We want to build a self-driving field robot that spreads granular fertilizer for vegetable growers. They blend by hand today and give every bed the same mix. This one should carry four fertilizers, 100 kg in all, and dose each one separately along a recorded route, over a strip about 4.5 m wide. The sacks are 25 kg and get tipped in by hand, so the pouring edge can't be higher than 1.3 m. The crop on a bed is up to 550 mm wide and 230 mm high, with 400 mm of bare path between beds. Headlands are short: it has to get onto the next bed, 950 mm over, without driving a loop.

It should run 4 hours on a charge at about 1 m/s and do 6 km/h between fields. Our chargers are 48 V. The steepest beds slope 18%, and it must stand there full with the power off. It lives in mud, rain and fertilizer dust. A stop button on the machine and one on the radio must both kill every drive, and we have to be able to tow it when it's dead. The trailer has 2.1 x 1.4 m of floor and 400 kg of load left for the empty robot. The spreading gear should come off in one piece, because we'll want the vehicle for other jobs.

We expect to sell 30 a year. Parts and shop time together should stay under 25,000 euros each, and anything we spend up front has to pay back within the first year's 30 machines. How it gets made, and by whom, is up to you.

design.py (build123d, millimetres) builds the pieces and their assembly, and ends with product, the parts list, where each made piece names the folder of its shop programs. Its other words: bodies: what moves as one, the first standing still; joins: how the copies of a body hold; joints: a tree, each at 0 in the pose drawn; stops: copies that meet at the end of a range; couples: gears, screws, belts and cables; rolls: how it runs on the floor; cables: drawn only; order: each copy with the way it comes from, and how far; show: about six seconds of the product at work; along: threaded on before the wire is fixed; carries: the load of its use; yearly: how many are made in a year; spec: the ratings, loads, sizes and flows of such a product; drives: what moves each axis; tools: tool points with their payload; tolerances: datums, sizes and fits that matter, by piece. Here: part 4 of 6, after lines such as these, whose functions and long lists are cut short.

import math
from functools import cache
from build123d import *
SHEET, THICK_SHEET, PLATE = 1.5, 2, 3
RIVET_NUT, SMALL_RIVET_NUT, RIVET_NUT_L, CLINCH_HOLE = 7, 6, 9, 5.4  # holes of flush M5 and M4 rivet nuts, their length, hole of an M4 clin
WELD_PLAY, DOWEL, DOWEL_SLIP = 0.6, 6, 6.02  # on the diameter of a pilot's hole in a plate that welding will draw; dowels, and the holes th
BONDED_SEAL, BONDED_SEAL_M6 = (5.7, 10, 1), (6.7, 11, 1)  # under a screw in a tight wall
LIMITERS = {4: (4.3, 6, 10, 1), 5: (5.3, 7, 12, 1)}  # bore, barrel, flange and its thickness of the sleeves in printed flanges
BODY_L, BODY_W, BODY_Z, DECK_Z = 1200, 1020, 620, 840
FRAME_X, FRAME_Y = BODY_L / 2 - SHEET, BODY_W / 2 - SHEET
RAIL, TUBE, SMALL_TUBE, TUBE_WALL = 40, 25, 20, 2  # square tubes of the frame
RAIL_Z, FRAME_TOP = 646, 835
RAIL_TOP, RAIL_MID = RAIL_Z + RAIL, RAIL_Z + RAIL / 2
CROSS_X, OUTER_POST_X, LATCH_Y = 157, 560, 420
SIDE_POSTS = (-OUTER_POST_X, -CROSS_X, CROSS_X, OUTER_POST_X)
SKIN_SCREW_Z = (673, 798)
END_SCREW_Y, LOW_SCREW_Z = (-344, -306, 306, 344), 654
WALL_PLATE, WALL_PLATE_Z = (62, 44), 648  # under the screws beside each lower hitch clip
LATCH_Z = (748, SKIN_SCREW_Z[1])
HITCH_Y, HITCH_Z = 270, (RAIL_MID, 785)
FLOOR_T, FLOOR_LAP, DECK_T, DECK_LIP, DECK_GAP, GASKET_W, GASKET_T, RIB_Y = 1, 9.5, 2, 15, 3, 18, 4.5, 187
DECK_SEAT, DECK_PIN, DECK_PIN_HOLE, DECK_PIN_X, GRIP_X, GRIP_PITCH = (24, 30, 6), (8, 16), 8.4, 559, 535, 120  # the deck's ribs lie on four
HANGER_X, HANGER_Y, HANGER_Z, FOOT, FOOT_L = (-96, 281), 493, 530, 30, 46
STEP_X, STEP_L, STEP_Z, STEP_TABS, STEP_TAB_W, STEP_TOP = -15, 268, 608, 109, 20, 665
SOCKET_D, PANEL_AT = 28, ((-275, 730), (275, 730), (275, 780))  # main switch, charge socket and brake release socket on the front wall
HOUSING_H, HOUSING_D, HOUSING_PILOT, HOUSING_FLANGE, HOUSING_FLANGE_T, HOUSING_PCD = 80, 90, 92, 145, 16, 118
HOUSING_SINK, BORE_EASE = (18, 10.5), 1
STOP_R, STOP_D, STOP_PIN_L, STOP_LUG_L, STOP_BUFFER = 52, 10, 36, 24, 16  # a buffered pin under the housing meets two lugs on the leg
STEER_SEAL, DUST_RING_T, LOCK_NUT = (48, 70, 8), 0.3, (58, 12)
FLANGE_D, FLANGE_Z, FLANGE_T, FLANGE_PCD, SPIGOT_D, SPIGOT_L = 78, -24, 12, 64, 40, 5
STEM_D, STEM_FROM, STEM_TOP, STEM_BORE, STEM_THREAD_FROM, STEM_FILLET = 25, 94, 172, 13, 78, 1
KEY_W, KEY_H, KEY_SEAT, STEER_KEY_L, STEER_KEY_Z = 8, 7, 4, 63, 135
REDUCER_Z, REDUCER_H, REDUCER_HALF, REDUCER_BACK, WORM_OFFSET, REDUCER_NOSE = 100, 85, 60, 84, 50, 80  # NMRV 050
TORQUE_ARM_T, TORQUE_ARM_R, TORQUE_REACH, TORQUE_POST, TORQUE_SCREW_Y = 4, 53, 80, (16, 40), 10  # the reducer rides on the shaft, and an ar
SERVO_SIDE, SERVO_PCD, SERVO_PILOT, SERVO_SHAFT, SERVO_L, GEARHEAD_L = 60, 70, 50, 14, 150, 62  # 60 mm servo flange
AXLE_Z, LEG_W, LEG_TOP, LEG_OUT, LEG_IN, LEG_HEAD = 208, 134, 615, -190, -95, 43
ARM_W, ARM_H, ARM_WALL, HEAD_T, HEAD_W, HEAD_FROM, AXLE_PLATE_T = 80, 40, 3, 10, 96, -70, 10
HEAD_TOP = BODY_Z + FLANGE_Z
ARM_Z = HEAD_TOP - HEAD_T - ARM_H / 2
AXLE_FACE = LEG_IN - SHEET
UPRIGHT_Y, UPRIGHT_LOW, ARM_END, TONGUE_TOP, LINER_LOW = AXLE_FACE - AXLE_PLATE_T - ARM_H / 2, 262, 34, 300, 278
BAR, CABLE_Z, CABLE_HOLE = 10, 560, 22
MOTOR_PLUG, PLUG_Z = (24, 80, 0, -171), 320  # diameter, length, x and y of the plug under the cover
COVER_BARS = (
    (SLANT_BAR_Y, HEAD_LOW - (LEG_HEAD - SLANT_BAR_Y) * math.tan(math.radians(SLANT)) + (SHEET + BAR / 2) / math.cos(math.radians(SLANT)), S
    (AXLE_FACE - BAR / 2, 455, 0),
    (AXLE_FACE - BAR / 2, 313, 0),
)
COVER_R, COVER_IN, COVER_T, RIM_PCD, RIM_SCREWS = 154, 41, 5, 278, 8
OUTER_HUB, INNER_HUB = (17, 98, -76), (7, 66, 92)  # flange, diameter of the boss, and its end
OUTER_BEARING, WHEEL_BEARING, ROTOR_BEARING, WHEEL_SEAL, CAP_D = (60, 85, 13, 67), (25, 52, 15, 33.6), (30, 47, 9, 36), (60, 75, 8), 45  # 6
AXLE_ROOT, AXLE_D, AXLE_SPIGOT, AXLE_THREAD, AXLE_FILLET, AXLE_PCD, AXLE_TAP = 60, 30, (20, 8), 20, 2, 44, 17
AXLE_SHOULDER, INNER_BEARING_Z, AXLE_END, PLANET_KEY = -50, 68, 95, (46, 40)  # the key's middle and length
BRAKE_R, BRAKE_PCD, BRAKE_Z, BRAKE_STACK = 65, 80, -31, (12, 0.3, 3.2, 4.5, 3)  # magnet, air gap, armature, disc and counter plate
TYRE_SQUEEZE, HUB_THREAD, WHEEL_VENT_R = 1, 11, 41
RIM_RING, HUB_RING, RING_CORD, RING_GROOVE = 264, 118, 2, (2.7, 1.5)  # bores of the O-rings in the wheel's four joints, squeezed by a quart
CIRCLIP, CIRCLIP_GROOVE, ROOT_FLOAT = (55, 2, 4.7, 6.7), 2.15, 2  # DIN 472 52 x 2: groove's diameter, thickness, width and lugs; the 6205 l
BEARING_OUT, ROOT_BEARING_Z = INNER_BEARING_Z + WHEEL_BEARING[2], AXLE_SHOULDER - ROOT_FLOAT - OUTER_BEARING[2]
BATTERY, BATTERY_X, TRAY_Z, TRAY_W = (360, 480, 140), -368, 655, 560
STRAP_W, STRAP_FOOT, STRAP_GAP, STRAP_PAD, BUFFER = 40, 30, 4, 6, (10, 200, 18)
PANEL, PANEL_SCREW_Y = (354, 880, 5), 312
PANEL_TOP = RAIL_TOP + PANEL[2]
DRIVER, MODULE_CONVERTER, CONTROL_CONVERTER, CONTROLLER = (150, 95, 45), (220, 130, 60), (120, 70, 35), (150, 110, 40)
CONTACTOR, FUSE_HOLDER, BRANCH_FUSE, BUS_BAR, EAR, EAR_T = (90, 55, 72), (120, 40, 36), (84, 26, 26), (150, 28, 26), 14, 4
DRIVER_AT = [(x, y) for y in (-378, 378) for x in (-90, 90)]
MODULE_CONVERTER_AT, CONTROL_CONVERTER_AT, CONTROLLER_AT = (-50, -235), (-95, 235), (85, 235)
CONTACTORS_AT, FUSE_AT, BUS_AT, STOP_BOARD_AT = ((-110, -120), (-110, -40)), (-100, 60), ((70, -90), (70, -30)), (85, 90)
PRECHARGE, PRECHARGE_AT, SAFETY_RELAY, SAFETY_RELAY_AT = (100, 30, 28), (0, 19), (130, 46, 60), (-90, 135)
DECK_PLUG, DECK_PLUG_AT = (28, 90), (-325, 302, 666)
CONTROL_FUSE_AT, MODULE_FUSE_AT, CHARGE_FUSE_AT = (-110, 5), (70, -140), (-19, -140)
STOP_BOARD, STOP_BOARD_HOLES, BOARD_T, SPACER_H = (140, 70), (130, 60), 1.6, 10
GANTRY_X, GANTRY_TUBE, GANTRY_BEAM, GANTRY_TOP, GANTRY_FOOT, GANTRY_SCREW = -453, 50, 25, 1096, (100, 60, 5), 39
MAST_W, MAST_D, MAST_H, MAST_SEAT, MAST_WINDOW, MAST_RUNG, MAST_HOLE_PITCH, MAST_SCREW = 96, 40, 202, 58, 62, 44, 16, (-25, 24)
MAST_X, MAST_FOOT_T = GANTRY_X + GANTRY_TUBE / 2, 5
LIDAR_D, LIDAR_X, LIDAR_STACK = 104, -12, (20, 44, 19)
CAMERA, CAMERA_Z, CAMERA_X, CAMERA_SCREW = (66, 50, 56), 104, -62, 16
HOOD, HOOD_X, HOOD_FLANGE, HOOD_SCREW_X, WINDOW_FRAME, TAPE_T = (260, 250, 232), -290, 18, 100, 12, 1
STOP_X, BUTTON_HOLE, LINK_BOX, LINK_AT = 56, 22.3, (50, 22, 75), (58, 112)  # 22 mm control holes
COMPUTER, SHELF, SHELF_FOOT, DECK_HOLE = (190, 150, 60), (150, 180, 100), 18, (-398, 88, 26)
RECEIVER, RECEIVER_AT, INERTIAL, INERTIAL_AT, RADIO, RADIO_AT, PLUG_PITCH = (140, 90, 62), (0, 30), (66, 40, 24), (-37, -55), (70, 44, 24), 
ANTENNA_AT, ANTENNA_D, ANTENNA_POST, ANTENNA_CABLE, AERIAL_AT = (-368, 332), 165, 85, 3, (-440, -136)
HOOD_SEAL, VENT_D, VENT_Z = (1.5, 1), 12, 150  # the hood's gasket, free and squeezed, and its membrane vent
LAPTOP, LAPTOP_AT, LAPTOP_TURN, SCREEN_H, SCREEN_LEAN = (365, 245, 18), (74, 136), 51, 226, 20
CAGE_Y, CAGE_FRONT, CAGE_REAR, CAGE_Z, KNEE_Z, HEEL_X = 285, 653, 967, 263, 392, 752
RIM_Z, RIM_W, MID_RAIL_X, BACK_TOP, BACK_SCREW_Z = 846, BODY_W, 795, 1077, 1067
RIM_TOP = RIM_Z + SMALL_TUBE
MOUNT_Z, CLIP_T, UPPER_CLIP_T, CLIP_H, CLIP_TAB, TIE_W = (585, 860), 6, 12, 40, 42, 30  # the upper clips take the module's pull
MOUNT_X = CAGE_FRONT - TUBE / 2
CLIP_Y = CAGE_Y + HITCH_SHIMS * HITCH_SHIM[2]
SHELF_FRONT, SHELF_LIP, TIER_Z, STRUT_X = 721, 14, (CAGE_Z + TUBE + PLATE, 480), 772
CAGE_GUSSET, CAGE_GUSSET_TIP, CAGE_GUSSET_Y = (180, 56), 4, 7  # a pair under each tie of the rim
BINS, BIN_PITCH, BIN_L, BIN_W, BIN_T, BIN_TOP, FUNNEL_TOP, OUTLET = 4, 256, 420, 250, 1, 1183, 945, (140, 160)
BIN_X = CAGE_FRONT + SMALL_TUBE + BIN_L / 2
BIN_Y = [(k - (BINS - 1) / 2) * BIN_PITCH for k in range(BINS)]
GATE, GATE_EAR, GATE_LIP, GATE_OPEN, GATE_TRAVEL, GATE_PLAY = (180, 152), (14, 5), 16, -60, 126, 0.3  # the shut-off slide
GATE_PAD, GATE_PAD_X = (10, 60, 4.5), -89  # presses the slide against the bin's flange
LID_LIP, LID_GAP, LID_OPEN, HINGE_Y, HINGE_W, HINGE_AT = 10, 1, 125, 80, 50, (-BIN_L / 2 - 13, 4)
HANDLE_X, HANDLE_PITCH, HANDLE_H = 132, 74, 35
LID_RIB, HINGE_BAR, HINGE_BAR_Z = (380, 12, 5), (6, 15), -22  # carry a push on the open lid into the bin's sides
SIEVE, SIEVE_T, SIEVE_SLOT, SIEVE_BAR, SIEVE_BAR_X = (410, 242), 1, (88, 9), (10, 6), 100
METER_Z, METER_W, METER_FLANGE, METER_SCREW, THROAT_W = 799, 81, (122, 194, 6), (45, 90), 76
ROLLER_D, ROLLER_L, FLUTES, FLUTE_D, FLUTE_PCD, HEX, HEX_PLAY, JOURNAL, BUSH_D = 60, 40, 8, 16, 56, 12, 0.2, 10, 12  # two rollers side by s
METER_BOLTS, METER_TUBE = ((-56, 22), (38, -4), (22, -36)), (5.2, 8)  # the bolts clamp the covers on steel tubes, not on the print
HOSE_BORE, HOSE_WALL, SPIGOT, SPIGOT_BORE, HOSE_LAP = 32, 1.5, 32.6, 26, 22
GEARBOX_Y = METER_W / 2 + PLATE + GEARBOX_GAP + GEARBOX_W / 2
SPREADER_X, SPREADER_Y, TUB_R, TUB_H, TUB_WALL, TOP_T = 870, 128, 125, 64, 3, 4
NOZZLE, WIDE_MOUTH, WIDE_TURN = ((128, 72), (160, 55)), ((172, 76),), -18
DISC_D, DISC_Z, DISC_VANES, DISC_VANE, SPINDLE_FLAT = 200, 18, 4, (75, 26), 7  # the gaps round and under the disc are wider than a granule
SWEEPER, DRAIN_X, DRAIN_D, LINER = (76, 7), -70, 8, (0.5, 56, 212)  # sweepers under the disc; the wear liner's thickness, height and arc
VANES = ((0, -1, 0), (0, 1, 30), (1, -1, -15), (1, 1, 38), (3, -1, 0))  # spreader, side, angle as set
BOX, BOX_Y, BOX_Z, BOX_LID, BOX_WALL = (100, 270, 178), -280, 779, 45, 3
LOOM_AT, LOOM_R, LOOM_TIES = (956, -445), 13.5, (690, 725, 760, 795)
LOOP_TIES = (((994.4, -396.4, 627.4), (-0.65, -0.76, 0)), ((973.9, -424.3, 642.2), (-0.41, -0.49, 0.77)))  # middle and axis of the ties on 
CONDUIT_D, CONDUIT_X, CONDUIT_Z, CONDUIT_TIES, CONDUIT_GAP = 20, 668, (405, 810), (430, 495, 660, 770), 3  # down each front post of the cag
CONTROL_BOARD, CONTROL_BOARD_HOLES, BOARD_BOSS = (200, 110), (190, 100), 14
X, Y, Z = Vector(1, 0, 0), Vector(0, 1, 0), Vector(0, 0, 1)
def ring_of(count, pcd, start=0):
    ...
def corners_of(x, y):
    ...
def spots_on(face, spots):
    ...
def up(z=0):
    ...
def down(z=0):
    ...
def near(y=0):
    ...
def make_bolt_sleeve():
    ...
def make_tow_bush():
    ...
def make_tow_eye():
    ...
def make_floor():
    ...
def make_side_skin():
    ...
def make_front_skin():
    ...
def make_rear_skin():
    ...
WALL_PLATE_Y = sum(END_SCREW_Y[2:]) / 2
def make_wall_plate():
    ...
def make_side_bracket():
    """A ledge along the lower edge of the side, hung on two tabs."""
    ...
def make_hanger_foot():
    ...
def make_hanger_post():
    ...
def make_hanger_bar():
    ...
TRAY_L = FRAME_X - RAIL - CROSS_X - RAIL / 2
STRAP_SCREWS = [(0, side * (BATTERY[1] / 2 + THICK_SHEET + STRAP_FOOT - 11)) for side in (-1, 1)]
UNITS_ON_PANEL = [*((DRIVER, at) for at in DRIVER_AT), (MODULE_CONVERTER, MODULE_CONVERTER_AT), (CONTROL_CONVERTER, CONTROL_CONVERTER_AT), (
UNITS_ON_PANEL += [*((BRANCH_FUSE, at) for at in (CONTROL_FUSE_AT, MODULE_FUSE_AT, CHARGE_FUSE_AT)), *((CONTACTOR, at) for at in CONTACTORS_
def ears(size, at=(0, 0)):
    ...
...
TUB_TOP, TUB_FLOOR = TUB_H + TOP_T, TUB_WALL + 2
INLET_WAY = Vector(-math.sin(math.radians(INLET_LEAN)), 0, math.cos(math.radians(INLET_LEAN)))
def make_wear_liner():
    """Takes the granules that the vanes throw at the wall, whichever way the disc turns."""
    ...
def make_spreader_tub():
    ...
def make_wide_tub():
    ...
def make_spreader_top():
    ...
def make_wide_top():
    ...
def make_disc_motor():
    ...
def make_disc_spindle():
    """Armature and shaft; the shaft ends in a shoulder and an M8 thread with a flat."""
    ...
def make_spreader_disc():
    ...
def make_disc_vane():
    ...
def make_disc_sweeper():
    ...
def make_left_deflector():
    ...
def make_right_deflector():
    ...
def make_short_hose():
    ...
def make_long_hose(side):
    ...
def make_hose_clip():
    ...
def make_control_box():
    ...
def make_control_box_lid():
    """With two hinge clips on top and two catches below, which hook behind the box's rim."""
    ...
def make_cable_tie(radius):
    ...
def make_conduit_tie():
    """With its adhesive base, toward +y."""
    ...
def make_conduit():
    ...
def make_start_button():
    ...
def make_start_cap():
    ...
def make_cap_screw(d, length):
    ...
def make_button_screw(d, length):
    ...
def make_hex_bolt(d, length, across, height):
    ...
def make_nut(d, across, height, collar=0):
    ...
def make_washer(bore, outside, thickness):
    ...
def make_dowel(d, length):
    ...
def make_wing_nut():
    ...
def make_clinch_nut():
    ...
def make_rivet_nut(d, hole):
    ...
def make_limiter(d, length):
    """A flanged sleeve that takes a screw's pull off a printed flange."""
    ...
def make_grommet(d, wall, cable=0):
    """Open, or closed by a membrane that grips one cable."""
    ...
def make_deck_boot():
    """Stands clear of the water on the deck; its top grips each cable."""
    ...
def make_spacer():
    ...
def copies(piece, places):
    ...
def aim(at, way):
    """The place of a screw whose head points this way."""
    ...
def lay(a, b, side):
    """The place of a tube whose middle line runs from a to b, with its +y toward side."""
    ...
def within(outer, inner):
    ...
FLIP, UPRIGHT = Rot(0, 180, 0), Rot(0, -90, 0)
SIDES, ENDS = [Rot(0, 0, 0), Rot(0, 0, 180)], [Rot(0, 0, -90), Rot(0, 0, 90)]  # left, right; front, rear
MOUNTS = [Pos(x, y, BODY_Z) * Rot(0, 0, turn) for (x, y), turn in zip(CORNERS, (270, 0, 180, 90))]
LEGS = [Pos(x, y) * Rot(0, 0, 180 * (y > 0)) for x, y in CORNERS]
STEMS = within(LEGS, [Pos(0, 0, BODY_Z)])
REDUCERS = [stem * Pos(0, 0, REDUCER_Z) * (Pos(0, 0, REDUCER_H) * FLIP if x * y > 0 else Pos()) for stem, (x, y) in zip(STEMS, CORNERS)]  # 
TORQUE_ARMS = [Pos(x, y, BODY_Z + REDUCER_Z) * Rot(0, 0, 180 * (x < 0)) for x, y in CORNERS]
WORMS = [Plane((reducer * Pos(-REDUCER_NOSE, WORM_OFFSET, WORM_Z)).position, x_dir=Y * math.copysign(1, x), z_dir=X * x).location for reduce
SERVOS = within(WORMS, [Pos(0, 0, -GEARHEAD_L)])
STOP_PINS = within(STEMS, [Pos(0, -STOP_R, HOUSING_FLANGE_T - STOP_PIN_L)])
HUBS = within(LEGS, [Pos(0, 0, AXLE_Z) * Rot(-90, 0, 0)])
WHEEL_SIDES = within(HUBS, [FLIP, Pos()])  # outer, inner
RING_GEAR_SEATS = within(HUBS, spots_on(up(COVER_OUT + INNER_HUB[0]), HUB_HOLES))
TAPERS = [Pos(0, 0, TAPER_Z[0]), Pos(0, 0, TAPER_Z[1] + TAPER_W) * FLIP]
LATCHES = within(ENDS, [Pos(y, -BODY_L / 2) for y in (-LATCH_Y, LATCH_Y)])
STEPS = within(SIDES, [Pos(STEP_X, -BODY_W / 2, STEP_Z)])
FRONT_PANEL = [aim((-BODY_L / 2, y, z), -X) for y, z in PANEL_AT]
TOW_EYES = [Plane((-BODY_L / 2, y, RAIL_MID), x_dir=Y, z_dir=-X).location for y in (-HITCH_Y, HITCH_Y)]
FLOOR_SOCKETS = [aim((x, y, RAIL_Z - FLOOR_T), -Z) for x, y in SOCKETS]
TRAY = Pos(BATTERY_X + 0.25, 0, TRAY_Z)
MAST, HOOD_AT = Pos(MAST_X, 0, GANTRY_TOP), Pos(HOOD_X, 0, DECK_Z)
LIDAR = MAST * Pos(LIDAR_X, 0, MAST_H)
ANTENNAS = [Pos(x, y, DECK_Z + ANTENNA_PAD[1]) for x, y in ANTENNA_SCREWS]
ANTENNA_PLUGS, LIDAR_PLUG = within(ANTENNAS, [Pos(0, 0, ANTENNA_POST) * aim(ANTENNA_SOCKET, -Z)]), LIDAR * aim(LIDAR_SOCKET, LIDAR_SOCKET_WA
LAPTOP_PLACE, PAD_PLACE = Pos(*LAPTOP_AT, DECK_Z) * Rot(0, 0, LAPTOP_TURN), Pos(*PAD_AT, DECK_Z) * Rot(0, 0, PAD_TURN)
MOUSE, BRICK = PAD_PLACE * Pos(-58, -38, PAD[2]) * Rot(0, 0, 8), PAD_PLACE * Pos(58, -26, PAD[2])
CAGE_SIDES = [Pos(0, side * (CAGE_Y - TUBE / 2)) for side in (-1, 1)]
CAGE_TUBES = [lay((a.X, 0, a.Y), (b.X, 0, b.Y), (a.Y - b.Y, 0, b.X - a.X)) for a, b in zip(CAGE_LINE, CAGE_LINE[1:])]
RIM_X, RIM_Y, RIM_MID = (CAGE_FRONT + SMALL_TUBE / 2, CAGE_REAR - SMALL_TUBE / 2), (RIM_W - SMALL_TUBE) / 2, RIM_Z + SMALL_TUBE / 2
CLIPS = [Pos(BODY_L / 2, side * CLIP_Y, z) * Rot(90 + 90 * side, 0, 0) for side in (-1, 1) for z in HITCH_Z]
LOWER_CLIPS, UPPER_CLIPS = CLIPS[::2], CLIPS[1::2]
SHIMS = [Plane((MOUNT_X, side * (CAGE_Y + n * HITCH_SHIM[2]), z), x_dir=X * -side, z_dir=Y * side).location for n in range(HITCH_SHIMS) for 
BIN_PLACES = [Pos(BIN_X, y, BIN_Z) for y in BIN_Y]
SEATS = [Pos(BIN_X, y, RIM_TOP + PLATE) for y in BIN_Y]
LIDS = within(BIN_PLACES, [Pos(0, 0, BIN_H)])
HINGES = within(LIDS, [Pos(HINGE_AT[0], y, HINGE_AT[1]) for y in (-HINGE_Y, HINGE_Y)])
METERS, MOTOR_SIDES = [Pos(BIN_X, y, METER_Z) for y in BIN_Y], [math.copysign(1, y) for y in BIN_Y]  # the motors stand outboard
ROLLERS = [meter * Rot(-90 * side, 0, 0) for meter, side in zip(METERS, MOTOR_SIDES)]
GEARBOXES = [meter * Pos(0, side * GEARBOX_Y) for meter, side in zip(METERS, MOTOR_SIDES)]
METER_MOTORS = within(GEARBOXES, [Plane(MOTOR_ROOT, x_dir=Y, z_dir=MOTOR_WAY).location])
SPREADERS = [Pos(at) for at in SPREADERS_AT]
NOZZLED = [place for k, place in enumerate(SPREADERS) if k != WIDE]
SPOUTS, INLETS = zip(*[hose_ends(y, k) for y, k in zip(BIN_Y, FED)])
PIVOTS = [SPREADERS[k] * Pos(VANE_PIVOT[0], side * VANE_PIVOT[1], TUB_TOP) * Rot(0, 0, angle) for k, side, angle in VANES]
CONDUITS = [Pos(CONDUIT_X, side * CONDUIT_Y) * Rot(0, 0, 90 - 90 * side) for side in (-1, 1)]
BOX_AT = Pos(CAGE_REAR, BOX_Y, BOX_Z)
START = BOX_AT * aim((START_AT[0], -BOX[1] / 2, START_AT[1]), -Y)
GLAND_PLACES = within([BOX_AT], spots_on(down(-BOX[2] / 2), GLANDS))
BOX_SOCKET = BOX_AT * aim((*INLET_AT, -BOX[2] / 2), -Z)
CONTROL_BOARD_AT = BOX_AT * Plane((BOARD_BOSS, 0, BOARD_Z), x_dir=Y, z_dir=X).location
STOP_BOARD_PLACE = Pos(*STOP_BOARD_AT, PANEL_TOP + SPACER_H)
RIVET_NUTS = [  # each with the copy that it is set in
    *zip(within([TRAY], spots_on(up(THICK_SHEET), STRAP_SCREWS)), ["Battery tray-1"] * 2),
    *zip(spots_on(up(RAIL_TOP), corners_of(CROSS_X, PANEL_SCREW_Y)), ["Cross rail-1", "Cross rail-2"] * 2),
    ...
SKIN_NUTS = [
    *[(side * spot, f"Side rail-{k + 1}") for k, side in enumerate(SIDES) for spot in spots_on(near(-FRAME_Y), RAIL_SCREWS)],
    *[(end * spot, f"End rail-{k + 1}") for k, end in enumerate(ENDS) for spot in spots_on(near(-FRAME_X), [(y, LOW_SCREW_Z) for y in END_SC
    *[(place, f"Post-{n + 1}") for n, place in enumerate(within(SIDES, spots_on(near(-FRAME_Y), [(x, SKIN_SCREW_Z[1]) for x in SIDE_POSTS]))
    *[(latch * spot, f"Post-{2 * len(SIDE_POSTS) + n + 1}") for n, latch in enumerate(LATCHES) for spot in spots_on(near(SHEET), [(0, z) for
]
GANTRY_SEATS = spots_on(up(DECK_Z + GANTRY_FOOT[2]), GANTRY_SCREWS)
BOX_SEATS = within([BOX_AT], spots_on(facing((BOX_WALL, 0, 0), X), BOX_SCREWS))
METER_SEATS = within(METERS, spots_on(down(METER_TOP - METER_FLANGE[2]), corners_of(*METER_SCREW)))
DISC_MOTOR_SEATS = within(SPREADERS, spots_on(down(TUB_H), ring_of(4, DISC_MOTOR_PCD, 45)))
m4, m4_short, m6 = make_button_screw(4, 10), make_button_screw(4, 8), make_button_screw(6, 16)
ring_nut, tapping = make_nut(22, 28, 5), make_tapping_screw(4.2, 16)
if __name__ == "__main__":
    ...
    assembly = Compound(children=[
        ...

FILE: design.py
        *copies(make_torque_post(), within(TORQUE_ARMS, [Pos(-TORQUE_REACH, 0, -TORQUE_ARM_T - TORQUE_POST_L / 2) * UPRIGHT])),  # Torque post
        Pos(0, 0, RAIL_Z - FLOOR_T) * make_floor(),  # Floor-1
        TRAY * make_battery_tray(),  # Battery tray-1
        *copies(make_bolt_sleeve(), within(CLIPS, [aim((-SHEET - RAIL, CLIP_Y - HITCH_Y, 0), X)])),  # Bolt sleeve
        *copies(make_tow_bush(), within(TOW_EYES, [Pos(0, 0, -SHEET - RAIL)])),  # Tow bush
        *copies(make_tow_eye(), TOW_EYES),  # Tow eye, thread lock
        *copies(make_rivet_nut(5, RIVET_NUT), [place for place, _ in RIVET_NUTS]),  # Rivet nut
        *copies(make_rivet_nut(4, SMALL_RIVET_NUT), [place for place, _ in SKIN_NUTS]),  # Skin rivet nut
        *copies(make_hanger_foot(), [Pos(x, side * (FRAME_Y - FOOT / 2), RAIL_Z - FOOT / 2) for x in HANGER_X for side in (-1, 1)]),  # Hanger foot
        *copies(make_hanger_post(), [lay((x, side * HANGER_Y, HANGER_Z + TUBE / 2), (x, side * HANGER_Y, RAIL_Z - FOOT), Y * side) for x in HANGER_X for side in (-1, 1)]),  # Hanger post
        *copies(make_hanger_bar(), [lay((x, -HANGER_Y, HANGER_Z + TUBE / 2), (x, HANGER_Y, HANGER_Z + TUBE / 2), -Z) for x in HANGER_X]),  # Hanger bar
        *copies(make_side_skin(), within(SIDES, [Pos(0, -BODY_W / 2)])),  # Side skin
        ENDS[0] * Pos(0, -BODY_L / 2) * make_front_skin(),  # Front skin-1
        ENDS[1] * Pos(0, -BODY_L / 2) * make_rear_skin(),  # Rear skin-1

        *copies(make_wall_plate(), [ENDS[1] * Pos(side * WALL_PLATE_Y, -BODY_L / 2, WALL_PLATE_Z) for side in (-1, 1)]),  # Wall plate
        *copies(m4, within(SIDES, spots_on(near(-BODY_W / 2), [(x, z) for x in SIDE_POSTS for z in SKIN_SCREW_Z])) + [end * spot for end, t in zip(ENDS, (0, THICK_SHEET)) for spot in spots_on(near(-BODY_L / 2 - t), [(y, LOW_SCREW_Z) for y in END_SCREW_Y])]),  # Skin screw, thread lock
        *copies(make_side_bracket(), STEPS),  # Side bracket
        *copies(m4, within(STEPS, spots_on(near(-THICK_SHEET), [(x, LOW_SCREW_Z - STEP_Z) for x in (-STEP_TABS, STEP_TABS)]))),  # Side bracket screw, thread lock
        *copies(make_steering_housing(), STEMS),  # Steering housing
        *copies(make_cap_screw(10, 16), within(MOUNTS, spots_on(down(HOUSING_SINK[1]), ring_of(4, HOUSING_PCD, 45)))),  # Housing screw, thread lock
        *copies(make_taper_cup(), within(MOUNTS, TAPERS)),  # Steering bearing cup
        *copies(make_taper_cone(), within(STEMS, TAPERS)),  # Steering bearing cone
        *copies(make_lip_seal(*STEER_SEAL), MOUNTS),  # Steering seal
        *copies(make_dowel(STOP_D, STOP_PIN_L), STOP_PINS),  # Steering stop pin
        *copies(make_washer(STOP_D - 0.4, STOP_BUFFER, STOP_PIN_L - HOUSING_FLANGE_T), STOP_PINS),  # Steering stop buffer
        *copies(make_steering_shaft(), STEMS),  # Steering shaft
        *copies(make_dust_ring(), within(STEMS, [Pos(0, 0, HOUSING_H)])),  # Bearing dust ring
        *copies(make_lock_nut(), within(STEMS, [Pos(0, 0, HOUSING_H + DUST_RING_T)])),  # Bearing lock nut
        *copies(make_key(STEER_KEY_L), within(STEMS, [Pos(0, STEM_D / 2 - KEY_SEAT, STEER_KEY_Z)])),  # Steering key
        *copies(make_torque_arm(), TORQUE_ARMS),  # Torque arm
        *copies(make_cap_screw(8, 16), within(TORQUE_ARMS, spots_on(up(), TORQUE_SCREWS))),  # Torque arm screw, thread lock
        *copies(make_steering_reducer(), REDUCERS),  # Steering reducer
        *copies(make_reducer_output(), within(STEMS, [Pos(0, 0, REDUCER_Z)])),  # Steering worm wheel
        *copies(make_reducer_worm(), WORMS),  # Steering worm
        *copies(make_cap_screw(8, 12), within(TORQUE_ARMS, spots_on(down(-TORQUE_ARM_T), REDUCER_SCREWS))),  # Reducer screw, thread lock
        *copies(make_gearhead(), WORMS),  # Steering gearhead
        *copies(make_gearhead_output(), WORMS),  # Gearhead output
        *copies(make_gearhead_sun(), WORMS),  # Gearhead sun
        *copies(make_steering_motor(), SERVOS),  # Steering motor
        *copies(make_steering_rotor(), SERVOS),  # Steering motor rotor
        *copies(make_cap_screw(5, 80), within(SERVOS, spots_on(down(-7), ring_of(4, SERVO_PCD, 45)))),  # Steering motor screw, thread lock
        *copies(make_leg_arm(), within(LEGS, [lay((0, UPRIGHT_Y, ARM_Z), (0, ARM_END, ARM_Z), Z)])),  # Leg arm
        *copies(make_leg_upright(), within(LEGS, [lay((0, UPRIGHT_Y, UPRIGHT_LOW), (0, UPRIGHT_Y, ARM_Z), -Y)])),  # Leg upright
        *copies(make_head_plate(), within(LEGS, [Pos(0, 0, HEAD_TOP)])),  # Head plate
        *copies(make_dowel(DOWEL, 20), within(LEGS, [Pos(*FLANGE_DOWEL, HEAD_TOP - HEAD_T)])),  # Flange dowel
        *copies(make_dowel(STOP_D, STOP_LUG_L), within(LEGS, [Pos(x, y, HEAD_TOP - HEAD_T) for x, y in STOP_LUGS])),  # Steering stop lug
        *copies(make_grommet(CABLE_HOLE, ARM_WALL), within(LEGS, [aim((0, 0, ARM_Z + ARM_H / 2), -Z), aim((0, UPRIGHT_Y - ARM_H / 2, CABLE_Z), Y)])),  # Leg grommet
        *copies(make_axle_plate(), within(HUBS, [Pos(0, 0, AXLE_FACE)])),  # Axle plate
        *copies(make_axle_gusset(), within(LEGS, [Pos(side * (ARM_W - ARM_WALL) / 2, 0) for side in (-1, 1)])),  # Axle gusset
        *copies(make_line_plug(*MOTOR_PLUG), LEGS),  # Hub motor plug
        *copies(make_cover_bar(), within(LEGS, [Pos(0, y, z) * Rot(turn, 0, 0) for y, z, turn in COVER_BARS])),  # Cover bar
        *copies(make_leg_liner(), LEGS),  # Leg liner
        *copies(make_cap_screw(8, 20), within(STEMS, spots_on(up(FLANGE_Z + FLANGE_T), ring_of(6, FLANGE_PCD)))),  # Flange screw, thread lock
        *copies(make_leg_face(), LEGS),  # Leg cover face
        *copies(make_leg_cheek(), within(LEGS, [Pos(side * (LEG_W - SHEET) / 2, 0) for side in (-1, 1)])),  # Leg cover cheek
        *copies(make_boss_ring(), LEGS),  # Leg cover ring
        *copies(m4, within(LEGS, [aim((side * LEG_W / 2, y, z), X * side) for side in (-1, 1) for y, z, _ in COVER_BARS])),  # Leg cover screw, thread lock
        *copies(make_axle(), HUBS),  # Axle
        *copies(make_cap_screw(8, 25), within(HUBS, spots_on(down(AXLE_FACE - AXLE_PLATE_T), AXLE_SCREWS))),  # Axle screw, thread lock
        *copies(make_nut(AXLE_THREAD, 30, 10), within(HUBS, [Pos(0, 0, BEARING_OUT)])),  # Hub nut, thread lock
        *copies(make_axle_seal(), within(HUBS, [Pos(*LEAD_AT, AXLE_FACE)])),  # Axle cable seal
        *copies(make_dowel(DOWEL, 16), within(HUBS, [Pos(*STATOR_PIN, AXLE_SHOULDER - 8)])),  # Stator dowel
        *copies(make_key(PLANET_KEY[1]), within(HUBS, [Pos(0, AXLE_D / 2 - KEY_SEAT, PLANET_KEY[0])])),  # Planet carrier key
        *copies(make_wheel_cover(), WHEEL_SIDES),  # Wheel cover
        *copies(make_wheel_drum(), HUBS),  # Wheel drum
        *copies(make_o_ring(RIM_RING), within(WHEEL_SIDES, [Pos(0, 0, COVER_IN + RING_GROOVE[1] / 2)])),  # Rim O-ring
        *copies(make_o_ring(HUB_RING), within(WHEEL_SIDES, [Pos(0, 0, COVER_OUT + RING_GROOVE[1] / 2)])),  # Hub O-ring
        *copies(make_tyre(), HUBS),  # Tyre
        *copies(m6, within(WHEEL_SIDES, spots_on(up(COVER_OUT), ring_of(RIM_SCREWS, RIM_PCD)))),  # Rim screw, thread lock
        *copies(make_outer_hub(), HUBS),  # Outer hub
        *copies(make_button_screw(6, 14), within(HUBS, spots_on(up(-COVER_IN), HUB_HOLES))),  # Hub screw, thread lock
        *copies(make_inner_hub(), HUBS),  # Inner hub
        *copies(make_inner_ring(*OUTER_BEARING, balls=True), within(HUBS, [Pos(0, 0, ROOT_BEARING_Z)])),  # Root bearing inner
        *copies(make_outer_ring(*OUTER_BEARING, balls=True), within(HUBS, [Pos(0, 0, ROOT_BEARING_Z)])),  # Root bearing outer
        *copies(make_inner_ring(*WHEEL_BEARING), within(HUBS, [Pos(0, 0, INNER_BEARING_Z)])),  # Wheel bearing inner
        *copies(make_outer_ring(*WHEEL_BEARING), within(HUBS, [Pos(0, 0, INNER_BEARING_Z)])),  # Wheel bearing outer
        *copies(make_circlip(), within(HUBS, [Pos(0, 0, INNER_BEARING_Z - CIRCLIP[1])])),  # Wheel circlip
        *copies(make_wheel_vent(), within(HUBS, [Pos(0, WHEEL_VENT_R, COVER_OUT + INNER_HUB[0])])),  # Wheel vent
        *copies(make_lip_seal(*WHEEL_SEAL), within(HUBS, [Pos(0, 0, OUTER_HUB[2])])),  # Wheel seal
        *copies(make_hub_cap(), within(HUBS, [Pos(0, 0, INNER_HUB[2])])),  # Hub cap
        *copies(make_hub_stator(), HUBS),  # Hub motor stator
        *copies(make_hub_rotor(), HUBS),  # Hub motor rotor
        *copies(make_inner_ring(*ROTOR_BEARING), within(HUBS, [Pos(0, 0, z) for z in ROTOR_BEARINGS_Z])),  # Rotor bearing inner
        *copies(make_outer_ring(*ROTOR_BEARING), within(HUBS, [Pos(0, 0, z) for z in ROTOR_BEARINGS_Z])),  # Rotor bearing outer
        *copies(make_rotor_spacer(), within(HUBS, [Pos(0, 0, z) for z in SPACERS_Z])),  # Rotor spacer
        *copies(make_sun_gear(), HUBS),  # Sun gear
        *copies(make_planet_carrier(), HUBS),  # Planet carrier
        *copies(make_ring_gear(), HUBS),  # Ring gear
        *copies(make_washer(*BONDED_SEAL_M6), RING_GEAR_SEATS),  # Hub sealing washer
        *copies(make_cap_screw(6, 20), within(RING_GEAR_SEATS, [Pos(0, 0, BONDED_SEAL_M6[2])])),  # Ring gear screw, thread lock
        *copies(make_brake_magnet(), HUBS),  # Brake magnet
        *copies(make_brake_armature(), HUBS),  # Brake armature
        *copies(make_brake_disc(), HUBS),  # Brake disc
        *copies(make_button_screw(5, 10), within(HUBS, spots_on(down(BRAKE_Z - 4), BRAKE_SCREWS))),  # Brake screw, thread lock
        *copies(make_battery_buffer(), within([TRAY], within(SIDES, [Pos(THICK_SHEET - TRAY_L / 2, 0, 2 * THICK_SHEET + 1)]))),  # Battery buffer
        TRAY * Pos(0, 0, THICK_SHEET) * make_battery(),  # Battery-1
        TRAY * Pos(0, 0, THICK_SHEET) * make_battery_strap(),  # Battery strap-1
        TRAY * Pos(0, 0, THICK_SHEET + BATTERY[2] + STRAP_GAP) * make_strap_pad(),  # Strap pad-1
        *copies(make_cap_screw(5, 8), within([TRAY], spots_on(up(2 * THICK_SHEET), STRAP_SCREWS))),  # Strap screw, thread lock
        Pos(0, 0, RAIL_TOP) * make_electrics_panel(),  # Electrics panel-1
        *copies(make_cap_screw(5, 12), spots_on(up(PANEL_TOP), corners_of(CROSS_X, PANEL_SCREW_Y))),  # Panel screw, thread lock
        *copies(make_finned_unit(DRIVER), [Pos(*at, PANEL_TOP) for at in DRIVER_AT]),  # Motor driver
        Pos(*MODULE_CONVERTER_AT, PANEL_TOP) * make_finned_unit(MODULE_CONVERTER),  # Module converter-1
        Pos(*CONTROL_CONVERTER_AT, PANEL_TOP) * make_finned_unit(CONTROL_CONVERTER),  # Control converter-1
        Pos(*CONTROLLER_AT, PANEL_TOP) * make_finned_unit(CONTROLLER),  # Motion controller-1
        *copies(make_studded_unit(CONTACTOR, 3), [Pos(*at, PANEL_TOP) for at in CONTACTORS_AT]),  # Contactor
        Pos(*PRECHARGE_AT, PANEL_TOP) * make_studded_unit(PRECHARGE, 2),  # Precharge resistor-1
        Pos(*SAFETY_RELAY_AT, PANEL_TOP) * make_studded_unit(SAFETY_RELAY, 5),  # Safety relay-1
        Pos(*FUSE_AT, PANEL_TOP) * make_studded_unit(FUSE_HOLDER, 2),  # Main fuse-1
        Pos(*CONTROL_FUSE_AT, PANEL_TOP) * make_studded_unit(BRANCH_FUSE, 2),  # Control fuse-1
        Pos(*MODULE_FUSE_AT, PANEL_TOP) * make_studded_unit(BRANCH_FUSE, 2),  # Module fuse-1
        Pos(*CHARGE_FUSE_AT, PANEL_TOP) * make_studded_unit(BRANCH_FUSE, 2),  # Charge fuse-1
        Pos(*BUS_AT[0], PANEL_TOP) * make_studded_unit(BUS_BAR, 7),  # Driver fuse block-1
        Pos(*BUS_AT[1], PANEL_TOP) * make_studded_unit(BUS_BAR, 7),  # Bus bar-1
        Pos(DECK_PLUG_AT) * make_deck_plug(),  # Deck plug-1
        *copies(m4_short, spots_on(up(PANEL_TOP + EAR_T), [spot for size, at in UNITS_ON_PANEL for spot in ears(size, at)])),  # Unit screw, thread lock
        *copies(make_spacer(), spots_on(up(PANEL_TOP), board_holes(STOP_BOARD_HOLES, STOP_BOARD_AT))),  # Board spacer
        STOP_BOARD_PLACE * make_stop_board(),  # Stop board-1
        *copies(make_cap_screw(3, 8), within([STOP_BOARD_PLACE], spots_on(up(BOARD_T), board_holes(STOP_BOARD_HOLES))) + within([CONTROL_BOARD_AT], spots_on(up(BOARD_T), board_holes(CONTROL_BOARD_HOLES)))),  # Board screw, nylon patch
        FRONT_PANEL[0] * make_panel_part(52, 10, SOCKET_D, 50, 50),  # Main switch-1
        FRONT_PANEL[1] * make_panel_part(44, 18, SOCKET_D, 30),  # Charge socket-1
        FRONT_PANEL[2] * make_panel_part(38, 18, SOCKET_D, 20),  # Brake release socket-1
        *copies(make_panel_part(38, 24, SOCKET_D, 20), [*FLOOR_SOCKETS, BOX_SOCKET]),  # Module socket
        *copies(make_nut(SOCKET_D, 36, 6), within(FRONT_PANEL, [Pos(0, 0, -SHEET) * FLIP]) + within(FLOOR_SOCKETS, [Pos(0, 0, -FLOOR_T) * FLIP]) + [BOX_SOCKET * Pos(0, 0, -BOX_WALL) * FLIP]),  # Socket nut
        Pos(0, 0, FRAME_TOP) * make_deck_gasket(),  # Deck gasket-1
        Pos(0, 0, DECK_Z) * make_deck(),  # Deck-1
        *copies(make_deck_rib(), [Pos(0, side * RIB_Y, DECK_UNDER - SMALL_TUBE / 2) for side in (-1, 1)]),  # Deck rib
        *copies(make_clinch_nut(), spots_on(down(DECK_UNDER), DECK_NUTS)),  # Deck nut
        Pos(*DECK_HOLE[:2], DECK_UNDER) * make_deck_boot(),  # Deck boot-1
        *copies(make_handle(GRIP_PITCH), [Pos(x, 0, DECK_Z) for x in (-GRIP_X, GRIP_X)]),  # Deck handle
        *copies(make_button_screw(6, 12), spots_on(down(DECK_UNDER), DECK_SCREWS)),  # Deck screw, thread lock
        *copies(m6, spots_on(down(DECK_UNDER), ANTENNA_SCREWS)),  # Antenna screw, thread lock
        HOOD_AT * aim((LINK_AT[0], HOOD[1] / 2, LINK_AT[1]), -Y) * make_grommet(DECK_HOLE[2], SHEET, ANTENNA_CABLE),  # Cable grommet-1
        *copies(make_latch_keeper(), within(LATCHES, [Pos(0, -DECK_GAP - DECK_T, KEEPER_Z)])),  # Latch keeper
        *copies(make_toggle_latch(), LATCHES),  # Toggle latch
        *copies(m4, within(LATCHES, spots_on(near(-SHEET), [(0, z) for z in LATCH_Z]))),  # Latch screw, thread lock
        *copies(make_gantry_foot(), [Pos(GANTRY_X, side * RIB_Y, DECK_Z) for side in (-1, 1)]),  # Gantry foot
        *copies(make_gantry_post(), [Pos(GANTRY_X, side * RIB_Y, GANTRY_TOP - GANTRY_BEAM - GANTRY_POST_L / 2) * UPRIGHT for side in (-1, 1)]),  # Gantry post
        Pos(GANTRY_X, 0, GANTRY_TOP - GANTRY_BEAM / 2) * Rot(0, 0, 90) * make_gantry_beam(),  # Gantry beam-1
        *copies(make_washer(*BONDED_SEAL), GANTRY_SEATS + BOX_SEATS),  # Sealing washer
        *copies(make_cap_screw(5, 16), within(GANTRY_SEATS, [Pos(0, 0, BONDED_SEAL[2])])),  # Gantry screw, thread lock
        MAST * make_mast(),  # Mast-1
        MAST * make_mast_foot(),  # Mast foot-1
        MAST * Pos(0, 0, MAST_H - PLATE) * make_mast_seat(),  # Mast seat-1
        *copies(make_cap_screw(5, 12), within([MAST], spots_on(up(MAST_FOOT_T), MAST_SCREWS))),  # Mast screw, thread lock
        LIDAR * make_lidar_base(),  # Lidar base-1
        LIDAR * Pos(0, 0, LIDAR_STACK[0]) * make_lidar_window(),  # Lidar window-1
        LIDAR * Pos(0, 0, sum(LIDAR_STACK[:2])) * make_lidar_cap(),  # Lidar cap-1
        LIDAR_PLUG * make_plug_boot(),  # Lidar plug-1
        LIDAR * Pos(0, 0, -PLATE) * FLIP * make_cap_screw(6.35, 12.7),  # Lidar screw, thread lock-1
        MAST * make_camera_bracket(),  # Camera bracket-1
        *copies(m4_short, within([MAST], [aim((x, side * MAST_W / 2, z), Y * side) for side in (-1, 1) for x, z in CAMERA_BRACKET_SCREWS])),  # Camera bracket screw, thread lock
        *copies(make_clinch_nut(), within([MAST], [aim((x, side * (MAST_W / 2 - 2 * THICK_SHEET), z), Y * -side) for side in (-1, 1) for x, z in CAMERA_BRACKET_SCREWS])),  # Camera bracket nut
        MAST * Pos(CAMERA_X, 0, CAMERA_Z) * make_camera(),  # Camera-1
        MAST * aim((CAMERA_X - CAMERA[0], 0, CAMERA_Z), -X) * make_camera_lens(),  # Camera lens-1
        *copies(m4, within([MAST], [aim((CAMERA_X + THICK_SHEET, y, CAMERA_Z), X) for y in (-CAMERA_SCREW, CAMERA_SCREW)])),  # Camera screw, thread lock
        HOOD_AT * make_finned_unit(COMPUTER),  # Navigation computer-1
        HOOD_AT * make_instrument_shelf(),  # Instrument shelf-1
        *copies(make_clinch_nut(), within([HOOD_AT], spots_on(down(SHELF[2] - THICK_SHEET), SHELF_NUTS))),  # Shelf nut
        HOOD_AT * Pos(*RECEIVER_AT, SHELF[2]) * make_finned_unit(RECEIVER),  # Satellite receiver-1
        HOOD_AT * Pos(*INERTIAL_AT, SHELF[2]) * make_small_unit(INERTIAL, 2),  # Inertial unit-1
        HOOD_AT * Pos(*RADIO_AT, SHELF[2]) * make_small_unit(RADIO, 3),  # Radio-1
        *copies(m4_short, within([HOOD_AT], spots_on(up(EAR_T), ears(COMPUTER)) + spots_on(up(THICK_SHEET), SHELF_SCREWS) + spots_on(up(SHELF[2] + EAR_T), SHELF_NUTS))),  # Instrument screw, thread lock
        HOOD_AT * make_hood(),  # Computer hood-1
        HOOD_AT * make_hood_side(),  # Hood side-1
        HOOD_AT * Pos(-HOOD[0] / 2, 0) * make_hood_front(),  # Hood front-1
        HOOD_AT * aim((-HOOD[0] / 2, 0, VENT_Z), X) * make_hood_vent(),  # Hood vent-1
        HOOD_AT * make_hood_gasket(),  # Hood gasket-1
        HOOD_AT * Pos(HOOD[0] / 2 - SHEET, 0) * make_window_frame(),  # Window frame-1
        HOOD_AT * Pos(HOOD[0] / 2 - SHEET, 0) * make_window_tape(),  # Window tape-1
        HOOD_AT * Pos(HOOD[0] / 2 - SHEET - TAPE_T, 0) * make_window(),  # Window-1
        *copies(m4_short, within([HOOD_AT], spots_on(up(HOOD_SEAL[1] + SHEET), HOOD_SCREWS))),  # Hood screw, thread lock
        HOOD_AT * Pos(LINK_AT[0], -HOOD[1] / 2, LINK_AT[1]) * make_link_box(),  # Lidar interface box-1
        *copies(m4, within([HOOD_AT], [aim((x, SHEET - HOOD[1] / 2, z), Y) for x, z in LINK_SCREWS])),  # Interface box screw, thread lock
        HOOD_AT * Pos(STOP_X, 0, HOOD[2]) * make_stop_switch(),  # Emergency stop switch-1
        HOOD_AT * Pos(STOP_X, 0, HOOD[2] + 29) * make_stop_knob(),  # Emergency stop button-1
        *copies(ring_nut, [HOOD_AT * Pos(STOP_X, 0, HOOD[2] - SHEET) * FLIP, START * Pos(0, 0, -BOX_WALL) * FLIP]),  # Button nut
        *copies(make_antenna_pad(), ANTENNAS),  # Antenna pad
        *copies(make_antenna_post(), ANTENNAS),  # Antenna post
        *copies(make_antenna_base(), within(ANTENNAS, [Pos(0, 0, ANTENNA_POST)])),  # Antenna base
        *copies(make_antenna_bumper(), within(ANTENNAS, [Pos(0, 0, ANTENNA_POST + 29)])),  # Antenna bumper
        *copies(make_antenna_dome(), within(ANTENNAS, [Pos(0, 0, ANTENNA_POST + 36)])),  # Antenna dome
        *copies(make_plug_boot(), ANTENNA_PLUGS),  # Antenna plug
        Pos(*AERIAL_AT, DECK_Z) * make_aerial(),  # Radio aerial-1
        LAPTOP_PLACE * make_laptop(),  # Laptop-1
        LAPTOP_PLACE * Pos(0, 0, LAPTOP[2] - 6) * Rot(-SCREEN_LEAN, 0, 0) * make_laptop_screen(),  # Laptop screen-1
        PAD_PLACE * make_mouse_pad(),  # Mouse pad-1
        MOUSE * make_mouse(),  # Mouse-1
        MOUSE * Pos(0, 0, 14) * make_mouse_shell(),  # Mouse shell-1

        BRICK * make_power_brick(),  # Laptop supply-1
        *copies(make_hitch_clip(), LOWER_CLIPS),  # Hitch clip
        *copies(make_upper_hitch_clip(), UPPER_CLIPS),  # Upper hitch clip
        *copies(make_hitch_shim(), SHIMS),  # Hitch shim
        *copies(make_hex_bolt(10, 65, 16, 6.4), within(LOWER_CLIPS, [aim((CLIP_T, CLIP_Y - HITCH_Y, 0), X)])),  # Hitch bolt
        *copies(make_hex_bolt(10, 70, 16, 6.4), within(UPPER_CLIPS, [aim((UPPER_CLIP_T, CLIP_Y - HITCH_Y, 0), X)])),  # Upper hitch bolt
        *copies(make_nut(10, 16, 8.4, 3), within(CLIPS, [aim((-SHEET - RAIL, CLIP_Y - HITCH_Y, 0), -X)])),  # Hitch nut
        *copies(make_hex_bolt(8, 45, 13, 5.3), within(CLIPS, [aim((MOUNT_X - BODY_L / 2, -CLIP_T, 0), -Y)])),  # Carrier bolt
        *copies(make_nut(8, 13, 6.8, 2.4), within(CLIPS, [aim((MOUNT_X - BODY_L / 2, CLIP_Y - CAGE_Y + TUBE, 0), Y)])),  # Carrier nut
        *copies(make_cage_front_post(), within(CAGE_SIDES, CAGE_TUBES[:1])),  # Cage front post
        *copies(make_cage_slant(), within(CAGE_SIDES, CAGE_TUBES[1:2])),  # Cage slant
        *copies(make_cage_runner(), within(CAGE_SIDES, CAGE_TUBES[2:3])),  # Cage runner
        *copies(make_cage_rear_post(), within(CAGE_SIDES, CAGE_TUBES[3:])),  # Cage rear post
        *copies(make_cage_cross_tube(), [Pos(x, 0, CAGE_Z + TUBE / 2) * Rot(0, 0, 90) for x in (STRUT_X + 8, CAGE_REAR - TUBE / 2)]),  # Cage cross tube
        *copies(make_mount_post(), within(CAGE_SIDES, [Pos(MOUNT_X, 0, sum(MOUNT_Z) / 2) * UPRIGHT])),  # Mount post
        *copies(make_post_sleeve(), within(CLIPS, [aim((MOUNT_X - BODY_L / 2, CLIP_Y - CAGE_Y, 0), Y)])),  # Post sleeve
        *copies(make_rim_tie(), within(CAGE_SIDES, [Pos(CAGE_FRONT + SMALL_TUBE + TIE_L / 2, 0, RIM_MID)])),  # Rim tie
        *copies(make_rear_tie(), within(CAGE_SIDES, [Pos(CAGE_REAR - SMALL_TUBE - REAR_TIE_L / 2, 0, RIM_MID)])),  # Rear tie
        *copies(make_cage_gusset(), within(CAGE_SIDES, [Pos(CAGE_FRONT + TUBE, y, RIM_Z) for y in (-CAGE_GUSSET_Y, CAGE_GUSSET_Y)])),  # Cage gusset
        *copies(make_rim_side(), [lay((RIM_X[0], side * RIM_Y, RIM_MID), (RIM_X[1], side * RIM_Y, RIM_MID), Y * -side) for side in (-1, 1)]),  # Rim side
        lay((RIM_X[0], -RIM_Y, RIM_MID), (RIM_X[0], RIM_Y, RIM_MID), X) * make_rim_front(),  # Rim front-1
        lay((RIM_X[1], -RIM_Y, RIM_MID), (RIM_X[1], RIM_Y, RIM_MID), -X) * make_rim_rear(),  # Rim rear-1
        Pos(MID_RAIL_X, 0, RIM_MID) * Rot(0, 0, 90) * make_rim_middle(),  # Rim middle-1
        *copies(make_back_post(), [lay((RIM_X[0], side * RIM_Y, RIM_TOP), (RIM_X[0], side * RIM_Y, RIM_TOP + BACK_POST_L), Y * -side) for side in (-1, 1)]),  # Back post
        lay((RIM_X[0], RIM_Y, BACK_SCREW_Z), (RIM_X[0], -RIM_Y, BACK_SCREW_Z), -Z) * make_back_rail(),  # Back rail-1
        Pos(BIN_X, 0, RIM_TOP) * make_seat_plate(),  # Seat plate-1
        Pos(SPREADER_X, 0, TIER_Z[0]) * make_lower_shelf(),  # Lower shelf-1
        Pos(SPREADER_X, 0, TIER_Z[1]) * make_upper_shelf(),  # Upper shelf-1
        Pos(STRUT_X, 0, TIER_Z[0] + STRUT_L / 2) * UPRIGHT * make_shelf_strut(),  # Shelf strut-1
        *copies(make_gate_pad(), within(SEATS, [Pos(GATE_PAD_X, 0, -PLATE)])),  # Gate pad
        *copies(make_gate_guide(), SEATS),  # Gate guide
        *copies(make_gate(), within(SEATS, [Pos(GATE_OPEN, 0)])),  # Gate
        *copies(make_bin_floor(), within(BIN_PLACES, [Pos(0, 0, -THICK_SHEET)])),  # Bin floor
        *copies(make_button_screw(5, 12), within(SEATS, spots_on(down(-PLATE), BIN_SCREWS))),  # Bin foot screw, nylon patch
        *copies(make_bin_side(), within(BIN_PLACES, SIDES)),  # Bin side
        *copies(make_bin_front(), within(BIN_PLACES, ENDS[:1])),  # Bin front
        *copies(make_bin_back(), within(BIN_PLACES, ENDS[1:])),  # Bin back
        *copies(make_button_screw(5, 8), [aim((BIN_X - BIN_L / 2 + BIN_T, y, BACK_SCREW_Z), X) for y in BIN_Y]),  # Bin screw, thread lock
        *copies(make_sieve_bar(), within(BIN_PLACES, [Pos(side * SIEVE_BAR_X, 0, SIEVE_Z - SIEVE_BAR[1] / 2) * Rot(0, 0, 90) for side in (-1, 1)])),  # Sieve bar
        *copies(make_sieve(), within(BIN_PLACES, [Pos(0, 0, SIEVE_Z)])),  # Sieve
        *copies(m4_short, within(BIN_PLACES, spots_on(up(SIEVE_Z + SIEVE_T), SIEVE_SCREWS))),  # Sieve screw, thread lock
        *copies(make_hinge_bar(), within(LIDS, [Pos(BIN_T + (HINGE_BAR[0] - BIN_L) / 2, 0, HINGE_BAR_Z) * Rot(0, 0, 90)])),  # Hinge bar
        *copies(make_bin_lid(), LIDS),  # Bin lid
        *copies(make_lid_rib(), within(LIDS, [Pos(3 * BIN_T - BIN_L / 2, y) for y in (-HINGE_Y, HINGE_Y)])),  # Lid rib
        *copies(make_hinge_leaf(), HINGES),  # Hinge leaf
        *copies(make_hinge_flap(), HINGES),  # Hinge flap
        *copies(make_handle(HANDLE_PITCH), within(LIDS, [Pos(HANDLE_X, 0, BIN_T)])),  # Lid handle
        *copies(make_button_screw(6, 12), within(LIDS, spots_on(down(), [(HANDLE_X, -HANDLE_PITCH / 2), (HANDLE_X, HANDLE_PITCH / 2)]))),  # Handle screw, thread lock
        *copies(make_meter_housing(), METERS),  # Meter housing
        *copies(make_limiter(5, METER_FLANGE[2]), METER_SEATS),  # Meter sleeve
        *copies(make_cap_screw(5, 20), within(METER_SEATS, [Pos(0, 0, LIMITERS[5][3])])),  # Meter screw, nylon patch
        *copies(make_meter_cover(), within(METERS, [Pos(0, side * (METER_W + PLATE) / 2) for side in (-1, 1)])),  # Meter cover
        *copies(make_meter_tube(), within(METERS, spots_on(near(), METER_BOLTS))),  # Meter tube
        *copies(make_meter_bush(), within(METERS, [aim(Y * side * (METER_W / 2 + PLATE), Y * side) for side in (-1, 1)])),  # Meter bush
        *copies(make_meter_brush(), METERS),  # Meter brush
        *copies(make_meter_roller(), within(ROLLERS, [Pos(0, 0, -ROLLER_L / 2), Pos(0, 0, ROLLER_L / 2) * Rot(0, 0, 60)])),  # Meter roller
        *copies(make_meter_shaft(), ROLLERS),  # Meter shaft
        *copies(make_meter_gearbox(), GEARBOXES),  # Meter gearbox
        *copies(make_meter_output(), within(ROLLERS, [Pos(0, 0, GEARBOX_Y)])),  # Meter worm wheel
        *copies(make_meter_motor(), METER_MOTORS),  # Meter motor
        *copies(make_meter_encoder(), METER_MOTORS),  # Meter encoder
        *copies(make_encoder_cap(), within(METER_MOTORS, [Pos(0, 0, 172)])),  # Encoder cap
        *copies(make_cap_screw(5, 100), [meter * aim((x, -side * (METER_W / 2 + PLATE), z), Y * -side) for meter, side in zip(METERS, MOTOR_SIDES) for x, z in METER_BOLTS]),  # Meter bolt, nylon patch
        *copies(make_short_hose(), [Pos(at) for at in SPOUTS[1:3]]),  # Short hose
        Pos(SPOUTS[0]) * make_long_hose(-1),  # Left hose-1
        Pos(SPOUTS[3]) * make_long_hose(1),  # Right hose-1
        *copies(make_hose_clip(), [Plane(at - way * HOSE_LAP / 2, x_dir=way.cross(Y), z_dir=way).location for ends in zip(SPOUTS, INLETS) for at, way in zip(ends, (SPOUT_WAY, INLET_WAY))]),  # Hose clip
        *copies(make_spreader_tub(), NOZZLED),  # Spreader tub
        *copies(make_spreader_top(), NOZZLED),  # Spreader top
        SPREADERS[WIDE] * make_wide_tub(),  # Wide spreader tub-1
        SPREADERS[WIDE] * make_wide_top(),  # Wide spreader top-1
        *copies(make_wear_liner(), [place * Pos(0, 0, TUB_FLOOR) * Rot(0, 0, 180 + WIDE_TURN * (k == WIDE) - LINER[2] / 2) for k, place in enumerate(SPREADERS)]),  # Wear liner
        *copies(tapping, [place * spot for k, place in enumerate(SPREADERS) for spot in spots_on(up(TUB_TOP), tub_bosses(k == WIDE))]),  # Spreader top screw
        *copies(tapping, [place * spot for k, place in enumerate(SPREADERS) for spot in spots_on(down(-(PLATE, THICK_SHEET)[k // 2]), tub_feet(k == WIDE))]),  # Spreader foot screw
        *copies(make_disc_motor(), within(SPREADERS, [Pos(0, 0, TUB_TOP)])),  # Disc motor
        *copies(make_disc_spindle(), within(SPREADERS, [Pos(0, 0, TUB_TOP)])),  # Disc motor shaft
        *copies(make_limiter(4, TOP_T), DISC_MOTOR_SEATS),  # Disc motor sleeve
        *copies(make_cap_screw(4, 12), within(DISC_MOTOR_SEATS, [Pos(0, 0, LIMITERS[4][3])])),  # Disc motor screw, nylon patch
        *copies(make_spreader_disc(), within(SPREADERS, [Pos(0, 0, DISC_Z)])),  # Spreader disc
        *copies(make_disc_vane(), within(SPREADERS, [Rot(0, 0, k * 360 / DISC_VANES) * Pos(DISC_D / 2 - 0.5 - DISC_VANE[0], 0, DISC_Z + THICK_SHEET) for k in range(DISC_VANES)])),  # Disc vane
        *copies(make_disc_sweeper(), within(SPREADERS, [Rot(0, 0, 45) * side * Pos(DISC_D / 2 - 1 - SWEEPER[0], 0, DISC_Z) for side in SIDES])),  # Disc sweeper
        *copies(make_nut(8, 13, 6.8, 2.4), within(SPREADERS, [Pos(0, 0, DISC_Z) * FLIP])),  # Disc nut
        *copies(make_left_deflector(), [place for place, vane in zip(PIVOTS, VANES) if vane[1] < 0]),  # Left deflector
        *copies(make_right_deflector(), [place for place, vane in zip(PIVOTS, VANES) if vane[1] > 0]),  # Right deflector
        *copies(make_cap_screw(5, 16), within(PIVOTS, [Pos(0, 0, -TOP_T) * FLIP])),  # Deflector screw
        *copies(make_wing_nut(), within(PIVOTS, [Pos(0, 0, SHEET)])),  # Wing nut
        BOX_AT * make_control_box(),  # Control box-1
        BOX_AT * Pos(BOX[0], 0) * make_control_box_lid(),  # Control box lid-1
        *copies(make_cap_screw(5, 12), within(BOX_SEATS, [Pos(0, 0, BONDED_SEAL[2])])),  # Control box screw, nylon patch
        CONTROL_BOARD_AT * make_control_board(),  # Control board-1
        START * make_start_button(),  # Start switch-1
        START * Pos(0, 0, 13) * make_start_cap(),  # Start button-1
        *copies(make_gland(), GLAND_PLACES),  # Cable gland
        *copies(make_nut(25, 32, 5), within(GLAND_PLACES, [Pos(0, 0, -BOX_WALL) * FLIP])),  # Gland nut
        *copies(make_cable_tie(LOOM_R), [Pos(*LOOM_AT, z) for z in LOOM_TIES] + [aim(*tie) for tie in LOOP_TIES]),  # Cable tie
        *copies(make_conduit(), CONDUITS),  # Conduit
        *copies(make_conduit_tie(), within(CONDUITS, [Pos(0, 0, z) for z in CONDUIT_TIES])),  # Conduit tie
    ])


# The product: what each piece is

WHITE, GREEN, RED, BLACK, GREY = "#eceef0 paint", "#4fc24a plastic", "#8c1420 paint", "black plastic", "#b9bdc0 plastic"
S235, DC01, STAINLESS, C45, ALUMINIUM, LIGHT_SHEET = "mild steel S235", "steel DC01", "stainless steel 304", "steel C45", "aluminium 6061-T6", "aluminium 5052-H32"


def made(material, finish, *names):
    return {name: {"folder": name.lower().replace(" ", "_"), "material": material, "finish": finish} for name in names}


def standard(size, *names):
    return {name: {"bought": size} for name in names}


def rustless(size, *names):
    """Fasteners that the fertilizer reaches."""
    return {name: {"bought": size, "material": STAINLESS, "finish": "stainless steel"} for name in names}


def part(unit, material, finish, grams, threads=(), **more):
    return {"bought": unit, "material": material, "finish": finish, "grams": grams, **({"threads": list(threads)} if threads else {}), **more}
